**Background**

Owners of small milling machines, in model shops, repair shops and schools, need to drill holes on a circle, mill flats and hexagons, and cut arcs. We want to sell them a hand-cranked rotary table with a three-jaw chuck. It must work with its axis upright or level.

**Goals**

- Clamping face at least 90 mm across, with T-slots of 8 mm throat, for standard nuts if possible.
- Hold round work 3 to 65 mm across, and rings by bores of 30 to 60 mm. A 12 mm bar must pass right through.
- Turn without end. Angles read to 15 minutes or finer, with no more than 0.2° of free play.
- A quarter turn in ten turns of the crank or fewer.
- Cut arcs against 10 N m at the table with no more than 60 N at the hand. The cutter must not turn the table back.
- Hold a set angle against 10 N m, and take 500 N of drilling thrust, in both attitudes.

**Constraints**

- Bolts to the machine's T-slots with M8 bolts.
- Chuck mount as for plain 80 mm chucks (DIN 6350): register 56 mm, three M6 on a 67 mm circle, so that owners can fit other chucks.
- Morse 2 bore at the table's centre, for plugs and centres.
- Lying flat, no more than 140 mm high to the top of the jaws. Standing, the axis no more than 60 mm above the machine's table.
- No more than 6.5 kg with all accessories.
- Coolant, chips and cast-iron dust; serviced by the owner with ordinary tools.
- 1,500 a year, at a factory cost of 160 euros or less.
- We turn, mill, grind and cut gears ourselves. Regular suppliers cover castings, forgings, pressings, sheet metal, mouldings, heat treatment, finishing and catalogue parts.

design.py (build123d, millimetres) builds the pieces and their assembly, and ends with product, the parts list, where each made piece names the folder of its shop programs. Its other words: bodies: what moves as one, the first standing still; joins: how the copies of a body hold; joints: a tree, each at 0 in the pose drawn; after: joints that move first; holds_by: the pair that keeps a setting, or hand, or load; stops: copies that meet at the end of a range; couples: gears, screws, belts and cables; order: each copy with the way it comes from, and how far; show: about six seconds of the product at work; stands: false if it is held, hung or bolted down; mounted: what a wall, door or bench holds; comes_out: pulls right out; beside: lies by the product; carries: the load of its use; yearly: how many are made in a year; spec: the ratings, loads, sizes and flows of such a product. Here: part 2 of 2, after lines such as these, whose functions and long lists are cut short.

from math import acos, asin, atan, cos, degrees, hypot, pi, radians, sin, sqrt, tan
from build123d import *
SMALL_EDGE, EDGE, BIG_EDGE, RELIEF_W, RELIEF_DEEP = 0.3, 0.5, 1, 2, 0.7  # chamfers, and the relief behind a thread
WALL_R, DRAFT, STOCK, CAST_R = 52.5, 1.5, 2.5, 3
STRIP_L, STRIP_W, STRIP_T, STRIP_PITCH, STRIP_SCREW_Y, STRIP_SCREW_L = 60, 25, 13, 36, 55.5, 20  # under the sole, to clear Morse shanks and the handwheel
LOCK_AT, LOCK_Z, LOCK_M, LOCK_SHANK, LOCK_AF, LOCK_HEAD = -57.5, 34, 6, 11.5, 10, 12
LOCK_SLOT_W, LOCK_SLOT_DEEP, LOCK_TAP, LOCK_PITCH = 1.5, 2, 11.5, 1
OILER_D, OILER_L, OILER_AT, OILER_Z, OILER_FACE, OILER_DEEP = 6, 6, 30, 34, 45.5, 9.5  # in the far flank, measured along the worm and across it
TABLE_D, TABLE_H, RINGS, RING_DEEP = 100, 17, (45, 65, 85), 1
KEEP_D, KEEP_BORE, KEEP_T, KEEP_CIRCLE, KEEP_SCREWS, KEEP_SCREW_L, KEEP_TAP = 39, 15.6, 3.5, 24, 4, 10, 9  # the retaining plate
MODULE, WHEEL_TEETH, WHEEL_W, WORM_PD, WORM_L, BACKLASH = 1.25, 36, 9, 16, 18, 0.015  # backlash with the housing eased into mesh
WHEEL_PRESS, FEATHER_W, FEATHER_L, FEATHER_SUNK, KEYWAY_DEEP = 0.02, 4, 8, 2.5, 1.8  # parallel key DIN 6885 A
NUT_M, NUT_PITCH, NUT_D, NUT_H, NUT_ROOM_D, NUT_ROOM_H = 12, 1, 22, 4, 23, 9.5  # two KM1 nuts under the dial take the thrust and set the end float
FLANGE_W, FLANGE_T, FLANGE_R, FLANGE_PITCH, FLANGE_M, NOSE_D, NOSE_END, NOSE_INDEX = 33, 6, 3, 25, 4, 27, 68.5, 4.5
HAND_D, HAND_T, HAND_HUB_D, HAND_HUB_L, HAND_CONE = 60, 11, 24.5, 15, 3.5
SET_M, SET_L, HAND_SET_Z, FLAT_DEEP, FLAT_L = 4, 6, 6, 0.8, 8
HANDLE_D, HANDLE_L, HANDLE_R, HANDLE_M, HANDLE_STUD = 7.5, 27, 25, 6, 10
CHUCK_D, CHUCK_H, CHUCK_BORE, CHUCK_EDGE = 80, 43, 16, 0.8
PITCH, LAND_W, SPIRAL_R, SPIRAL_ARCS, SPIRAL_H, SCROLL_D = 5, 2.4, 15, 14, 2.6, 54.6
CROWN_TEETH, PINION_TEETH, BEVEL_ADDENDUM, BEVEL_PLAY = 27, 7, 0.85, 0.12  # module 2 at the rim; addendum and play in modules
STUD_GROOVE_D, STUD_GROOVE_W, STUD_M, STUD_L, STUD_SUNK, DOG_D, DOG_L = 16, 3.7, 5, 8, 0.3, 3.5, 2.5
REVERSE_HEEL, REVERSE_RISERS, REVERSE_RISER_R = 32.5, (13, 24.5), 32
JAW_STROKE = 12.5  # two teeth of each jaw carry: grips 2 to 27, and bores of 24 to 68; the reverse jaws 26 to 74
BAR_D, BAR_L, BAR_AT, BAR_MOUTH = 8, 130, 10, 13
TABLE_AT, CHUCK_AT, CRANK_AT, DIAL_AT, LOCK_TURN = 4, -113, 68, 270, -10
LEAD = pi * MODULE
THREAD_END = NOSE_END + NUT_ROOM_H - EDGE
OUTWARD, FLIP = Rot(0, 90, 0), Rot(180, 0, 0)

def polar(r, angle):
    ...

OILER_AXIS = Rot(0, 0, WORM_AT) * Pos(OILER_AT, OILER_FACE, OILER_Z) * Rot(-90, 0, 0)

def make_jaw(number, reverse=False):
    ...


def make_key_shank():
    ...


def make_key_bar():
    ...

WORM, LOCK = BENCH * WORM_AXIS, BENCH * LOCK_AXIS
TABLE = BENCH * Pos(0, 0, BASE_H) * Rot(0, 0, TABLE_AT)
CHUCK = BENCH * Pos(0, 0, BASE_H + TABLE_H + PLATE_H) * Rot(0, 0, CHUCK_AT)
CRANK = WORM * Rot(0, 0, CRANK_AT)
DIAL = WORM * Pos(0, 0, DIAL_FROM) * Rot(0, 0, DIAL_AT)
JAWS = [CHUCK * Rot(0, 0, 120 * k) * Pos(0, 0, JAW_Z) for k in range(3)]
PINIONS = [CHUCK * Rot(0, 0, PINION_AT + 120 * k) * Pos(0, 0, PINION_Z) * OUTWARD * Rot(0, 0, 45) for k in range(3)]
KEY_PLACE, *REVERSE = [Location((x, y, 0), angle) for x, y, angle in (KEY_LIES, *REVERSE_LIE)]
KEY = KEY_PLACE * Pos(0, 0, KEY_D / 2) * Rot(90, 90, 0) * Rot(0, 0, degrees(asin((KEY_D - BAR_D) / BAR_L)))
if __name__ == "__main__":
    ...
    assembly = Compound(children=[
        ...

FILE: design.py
        REVERSE[1] * Pos(0, 0, REVERSE_HEEL) * OUTWARD * make_jaw(2, True),  # Reverse jaw 2-1
        REVERSE[2] * make_jaw(3, True),  # Reverse jaw 3-1
        KEY * make_key_shank(),  # Key shank-1
        KEY * Pos(0, 0, BAR_AT) * OUTWARD * make_key_bar(),  # Key bar-1
    ])


def copies(name, count):
    return [f"{name}-{k + 1}" for k in range(count)]


def made(material, finish, name, **more):
    return {name: {"folder": name.lower().replace(" ", "_").replace("-", "_"), "material": material, "finish": finish, **more}}


def thread(male, d, pitch, start, end):
    return {"threads": [{"male": male, "d": d, "pitch": pitch, "from": list(start), "to": list(end)}]}


def line(place):
    """The point and the way of a place's z axis."""
    return {"at": list(place.position), "axis": list(place.z_axis.direction)}


def put(names, way, travel, **more):
    return {"put": [names] if isinstance(names, str) else names, "from": list(way), "travel": travel, **more}


ABOVE, BELOW, ALONG = (0, 0, 1), (0, 0, -1), WORM.z_axis.direction
KEY_TURN = 360 / PITCH * CROWN_TEETH / PINION_TEETH  # degrees at the key for a millimetre of the jaws
WIND_OUT = 18  # so far the scroll holds every jaw both ways; the key has no stop, and runs jaws 3, 2 and 1 off at 23, 25 and 27
FREE_STEEL, CASE_STEEL, ALLOY = "free-cutting steel 11SMnPb30", "case-hardening steel 16MnCr5", "alloy steel 42CrMo4"

product = {
    "name": "Horizontal/vertical rotary table, 100 mm, with three-jaw chuck",
    "yearly": 1500,
    "pieces": {
        **made("cast iron", "#2c2f3a paint", "Base", **thread(False, LOCK_M, LOCK_PITCH, (*polar(WALL_R, LOCK_AT), LOCK_Z), (*polar(WALL_R - LOCK_TAP, LOCK_AT), LOCK_Z))),
        **made("cast iron", "steel", "Table"),
        **made("bronze CuSn12", "bronze", "Worm wheel"),
        **made("phosphor bronze", "bronze", "Thrust washer"),
        **made(FREE_STEEL, "blackened steel", "Retaining plate"),
        **made(ALLOY, "blackened steel", "Worm shaft", **thread(True, NUT_M, NUT_PITCH, (0, 0, NOSE_END), (0, 0, THREAD_END))),
        **made("cast iron", "steel", "Worm housing"),
        **made(FREE_STEEL, "chrome", "Dial"),
        **made(FREE_STEEL, "blackened steel", "Handwheel", **thread(False, HANDLE_M, 1, (-HANDLE_R, 0, HAND_HUB_L), (-HANDLE_R, 0, HAND_HUB_L + HAND_T))),
        **made(FREE_STEEL, "blackened steel", "Handle", **thread(True, HANDLE_M, 1, (0, 0, -HANDLE_STUD), (0, 0, -RELIEF_W))),
        **made("steel C45", "zinc steel", "Lock screw", **thread(True, LOCK_M, LOCK_PITCH, (0, 0, 0), (0, 0, LOCK_SHANK - RELIEF_W))),
        **made("brass C360", "brass", "Lock shoe"),
        **made("aluminium EN AW-6082", "aluminium", "Packing strip"),
        **made("steel C45", "blackened steel", "Toe"),
        **made("steel C45", "blackened steel", "T-nut"),
        **made("steel C45", "steel", "Back plate"),
        **made("ductile iron GJS-600", "steel", "Chuck body"),
        **made(ALLOY, "steel", "Scroll"),
        **made(ALLOY, "steel", "Pinion"),
        **made(FREE_STEEL, "steel", "Cover"),
        **{name: piece for kind in ("Jaw", "Reverse jaw") for k in (1, 2, 3) for name, piece in made(CASE_STEEL, "steel", f"{kind} {k}").items()},
        **made("steel C45", "steel", "Key shank"),
        **made("steel C45", "steel", "Key bar"),
        "Wheel key": {"bought": f"parallel key DIN 6885 A {FEATHER_W}x{FEATHER_W}x{FEATHER_L}", "finish": "steel", "material": "steel", "grams": 0.9},
        "Thrust nut": {"bought": f"lock nut DIN 981 KM1 M{NUT_M}x{NUT_PITCH}", "finish": "steel", "material": "steel", "grams": 7,
                       **thread(False, NUT_M, NUT_PITCH, (0, 0, 0), (0, 0, NUT_H))},
        "Oiler": {"bought": f"press-in ball oiler {OILER_D}x{OILER_L}", "finish": "brass", "material": "brass", "grams": 1},
        "Retaining screw": {"bought": f"ISO10642 M3x{KEEP_SCREW_L}", "finish": "blackened steel"},
        "Flange screw": {"bought": "ISO4762 M4x12", "finish": "blackened steel"},
        "Toe screw": {"bought": "ISO4762 M4x12", "finish": "blackened steel"},
        "Strip screw": {"bought": f"ISO10642 M3x{STRIP_SCREW_L}", "finish": "blackened steel"},
        "Plate screw": {"bought": "ISO4762 M5x16", "finish": "blackened steel"},
        "Chuck screw": {"bought": "ISO4762 M6x45", "finish": "blackened steel"},
        "Cover screw": {"bought": "ISO10642 M3x8", "finish": "blackened steel"},
        "Set screw": {"bought": f"ISO4026 M{SET_M}x{SET_L}", "finish": "blackened steel"},
        "Retaining stud": {"bought": f"dog-point set screw ISO 4028 M{STUD_M}x{STUD_L} 45H", "finish": "blackened steel", "material": "steel", "grams": 0.8,
                           **thread(True, STUD_M, 0.8, (0, 0, 0), (0, 0, DOG_L - STUD_L))},
    },
    "bodies": {
        "frame": ["Base-1", "Oiler-1", "Worm housing-1", *copies("Flange screw", 4),
                  *copies("Packing strip", 2), *copies("Strip screw", 4), *copies("Toe", 2), *copies("Toe screw", 4)],
        "crank": ["Worm shaft-1", "Dial-1", "Handwheel-1", "Handle-1", *copies("Thrust nut", 2), *copies("Set screw", 2)],
        # the thrust washer is loose between retaining plate and base, and turns with either
        "table": ["Table-1", "Worm wheel-1", "Wheel key-1", "Thrust washer-1", "Retaining plate-1", "Back plate-1", "Chuck body-1", "Cover-1", *copies("T-nut", 4),
                  *copies("Retaining screw", KEEP_SCREWS), *copies("Plate screw", 4), *copies("Chuck screw", 3), *copies("Cover screw", 3), *copies("Retaining stud", 3)],
        "lock": ["Lock screw-1"],
        "shoe": ["Lock shoe-1"],
        "scroll": ["Scroll-1"],
        **{f"pinion {k}": [f"Pinion-{k}"] for k in (1, 2, 3)},
        **{f"jaw {k}": [f"Jaw {k}-1"] for k in (1, 2, 3)},
    },
    "joins": [["Worm wheel-1", "Table-1", "press"], ["Oiler-1", "Base-1", "press"], ["Key bar-1", "Key shank-1", "press"],
              ["Handle-1", "Handwheel-1", "glue"], *[[stud, "Chuck body-1", "glue"] for stud in copies("Retaining stud", 3)]],
    "joints": [
        {"name": "lock", "type": "screw", "on": "frame", "moves": "lock", **line(LOCK), "pitch": LOCK_PITCH, "range": [0, 360 * (LOCK_SHANK - RELIEF_W) / LOCK_PITCH], "comes_out": True},
        {"name": "shoe", "type": "slide", "on": "frame", "moves": "shoe", **line(LOCK), "range": [0, LOCK_PITCH / 2], "after": {"lock": 180}},
        {"name": "crank", "type": "hinge", "on": "frame", "moves": "crank", **line(WORM), "after": {"lock": 180}},
        {"name": "table", "type": "hinge", "on": "frame", "moves": "table", **line(TABLE), "holds_by": ["Lock shoe-1", "Table-1"]},
        # the key turns any of the three pinions, and the reverse jaws run in the same ways
        {"name": "pinion 1", "type": "hinge", "on": "table", "moves": "pinion 1", **line(PINIONS[0]), "range": [0, WIND_OUT * KEY_TURN]},
        {"name": "scroll", "type": "hinge", "on": "table", "moves": "scroll", **line(CHUCK)},
        *[{"name": f"pinion {k}", "type": "hinge", "on": "table", "moves": f"pinion {k}", **line(PINIONS[k - 1])} for k in (2, 3)],
        *[{"name": f"jaw {k}", "type": "slide", "on": "table", "moves": f"jaw {k}", **line(JAWS[k - 1] * OUTWARD), "range": [0, CHUCK_D / 2], "comes_out": True} for k in (1, 2, 3)],
    ],
    "stops": [*[{"joint": f"jaw {k}", "at": 0, "between": [f"Jaw {k}-1", f"Jaw {k % 3 + 1}-1"]} for k in (1, 2, 3)],
              {"joint": "lock", "at": 0, "between": ["Lock screw-1", "Lock shoe-1"]}, {"joint": "shoe", "at": 0, "between": ["Lock shoe-1", "Table-1"]}],
    "couples": [
        {"follows": "table", "drive": "crank", "ratio": 1 / WHEEL_TEETH, "between": ["Worm wheel-1", "Worm shaft-1"]},
        {"follows": "scroll", "drive": "pinion 1", "ratio": -PINION_TEETH / CROWN_TEETH, "between": ["Scroll-1", "Pinion-1"]},
        *[{"follows": f"pinion {k}", "drive": "scroll", "ratio": -CROWN_TEETH / PINION_TEETH, "between": [f"Pinion-{k}", "Scroll-1"]} for k in (2, 3)],
        *[{"follows": f"jaw {k}", "drive": "scroll", "ratio": -PITCH / 360, "between": [f"Jaw {k}-1", "Scroll-1"]} for k in (1, 2, 3)],
    ],
    "order": [
        {"put": ["Base-1"]}, put("Oiler-1", OILER_AXIS.z_axis.direction, 25),
        put(copies("Packing strip", 2), BELOW, 20), put(copies("Strip screw", 4), BELOW, 30),
        put(copies("Toe", 2), ABOVE, 20), put(copies("Toe screw", 4), ABOVE, 25),
        {"group": "spindle", "steps": [{"put": ["Table-1"]}, put("Wheel key-1", TABLE.x_axis.direction, 40), put("Worm wheel-1", BELOW, 30)]},
        put("@spindle", ABOVE, 45), put("Thrust washer-1", BELOW, 12), put("Retaining plate-1", BELOW, 10), put(copies("Retaining screw", KEEP_SCREWS), BELOW, 15),
        put("Worm shaft-1", ALONG, 70, lead=LEAD, at=list(WORM.position)),
        put("Worm housing-1", ALONG, 120), put(copies("Flange screw", 4), ALONG, 25),
        put("Thrust nut-1", ALONG, 70), put("Thrust nut-2", ALONG, 70), put("Dial-1", ALONG, 70), put("Set screw-1", DIAL.x_axis.direction, 12),
        put("Handwheel-1", ALONG, 50), put("Set screw-2", CRANK.x_axis.direction, 12), put("Handle-1", ALONG, 15),
        put("Lock shoe-1", LOCK.z_axis.direction, 25), put("Lock screw-1", LOCK.z_axis.direction, 20),
        *[put(f"T-nut-{k + 1}", (*polar(1, TABLE_AT + 90 * k), 0), 40) for k in range(4)],
        put("Back plate-1", ABOVE, 20), put(copies("Plate screw", 4), ABOVE, 25),
        {"group": "chuck", "steps": [
            {"put": ["Chuck body-1"]},
            # the fitter winds the jaws in last with the key, in the order 1, 2, 3, and grinds noses and risers true in the chuck
            *[put(f"Jaw {k + 1}-1", JAWS[k].x_axis.direction, 42) for k in range(3)],
            put("Scroll-1", BELOW, 35),
            *[put(f"Pinion-{k + 1}", PINIONS[k].z_axis.direction, 32) for k in range(3)],
            put(copies("Retaining stud", 3), BELOW, 12), put("Cover-1", BELOW, 28), put(copies("Cover screw", 3), BELOW, 15)]},
        put("@chuck", ABOVE, 15), put(copies("Chuck screw", 3), ABOVE, 55),
        {"group": "key", "steps": [{"put": ["Key shank-1"]}, put("Key bar-1", KEY.x_axis.direction, 80)]},
        put("@key", ABOVE, 20), put([f"Reverse jaw {k}-1" for k in (1, 2, 3)], ABOVE, 20),
    ],
    "show": [
        {"move": {"pinion 1": JAW_STROKE * KEY_TURN}, "seconds": 1.5}, {"move": {"pinion 1": JAW_STROKE * KEY_TURN / 2}, "seconds": 0.8},
        {"move": {"lock": 270}, "seconds": 0.5}, {"move": {"crank": 3240}, "seconds": 3, "steady": True}, {"move": {"lock": 0}, "seconds": 0.5},
    ],
    "beside": ["Key shank-1", "Key bar-1", "Reverse jaw 1-1", "Reverse jaw 2-1", "Reverse jaw 3-1"],
    "stands": False, "mounted": ["Base-1"],  # bolted to a milling machine, the handwheel over the edge of its table
    "carries": [{"on": ["Chuck body-1"], "newtons": 500}],
    "spec": {
        # the back plate takes chucks bolted from the front or from behind, and the Morse socket is 50 long
        "mates": [["Chuck body-1", "plain chuck 80"], ["Back plate-1", "back plate 80"], ["Table-1", "MT2 socket"],
                  ["Table-1", "T-slot 8", list((TABLE * Pos(RINGS[-1] / 2, 0, TABLE_H)).position), list(TABLE.x_axis.direction)]],
        "work": [{"drive": "crank", "by": "hand", "out": "table", "travel": 10, "newtons": 10000},
                 {"drive": "pinion 1", "by": "hand", "out": "jaw 1", "travel": WIND_OUT, "newtons": 3000}],
        "loads": [{"joint": "table", "newton_metres": 10}, {"joint": "pinion 1", "newton_metres": 20}],
    },
}
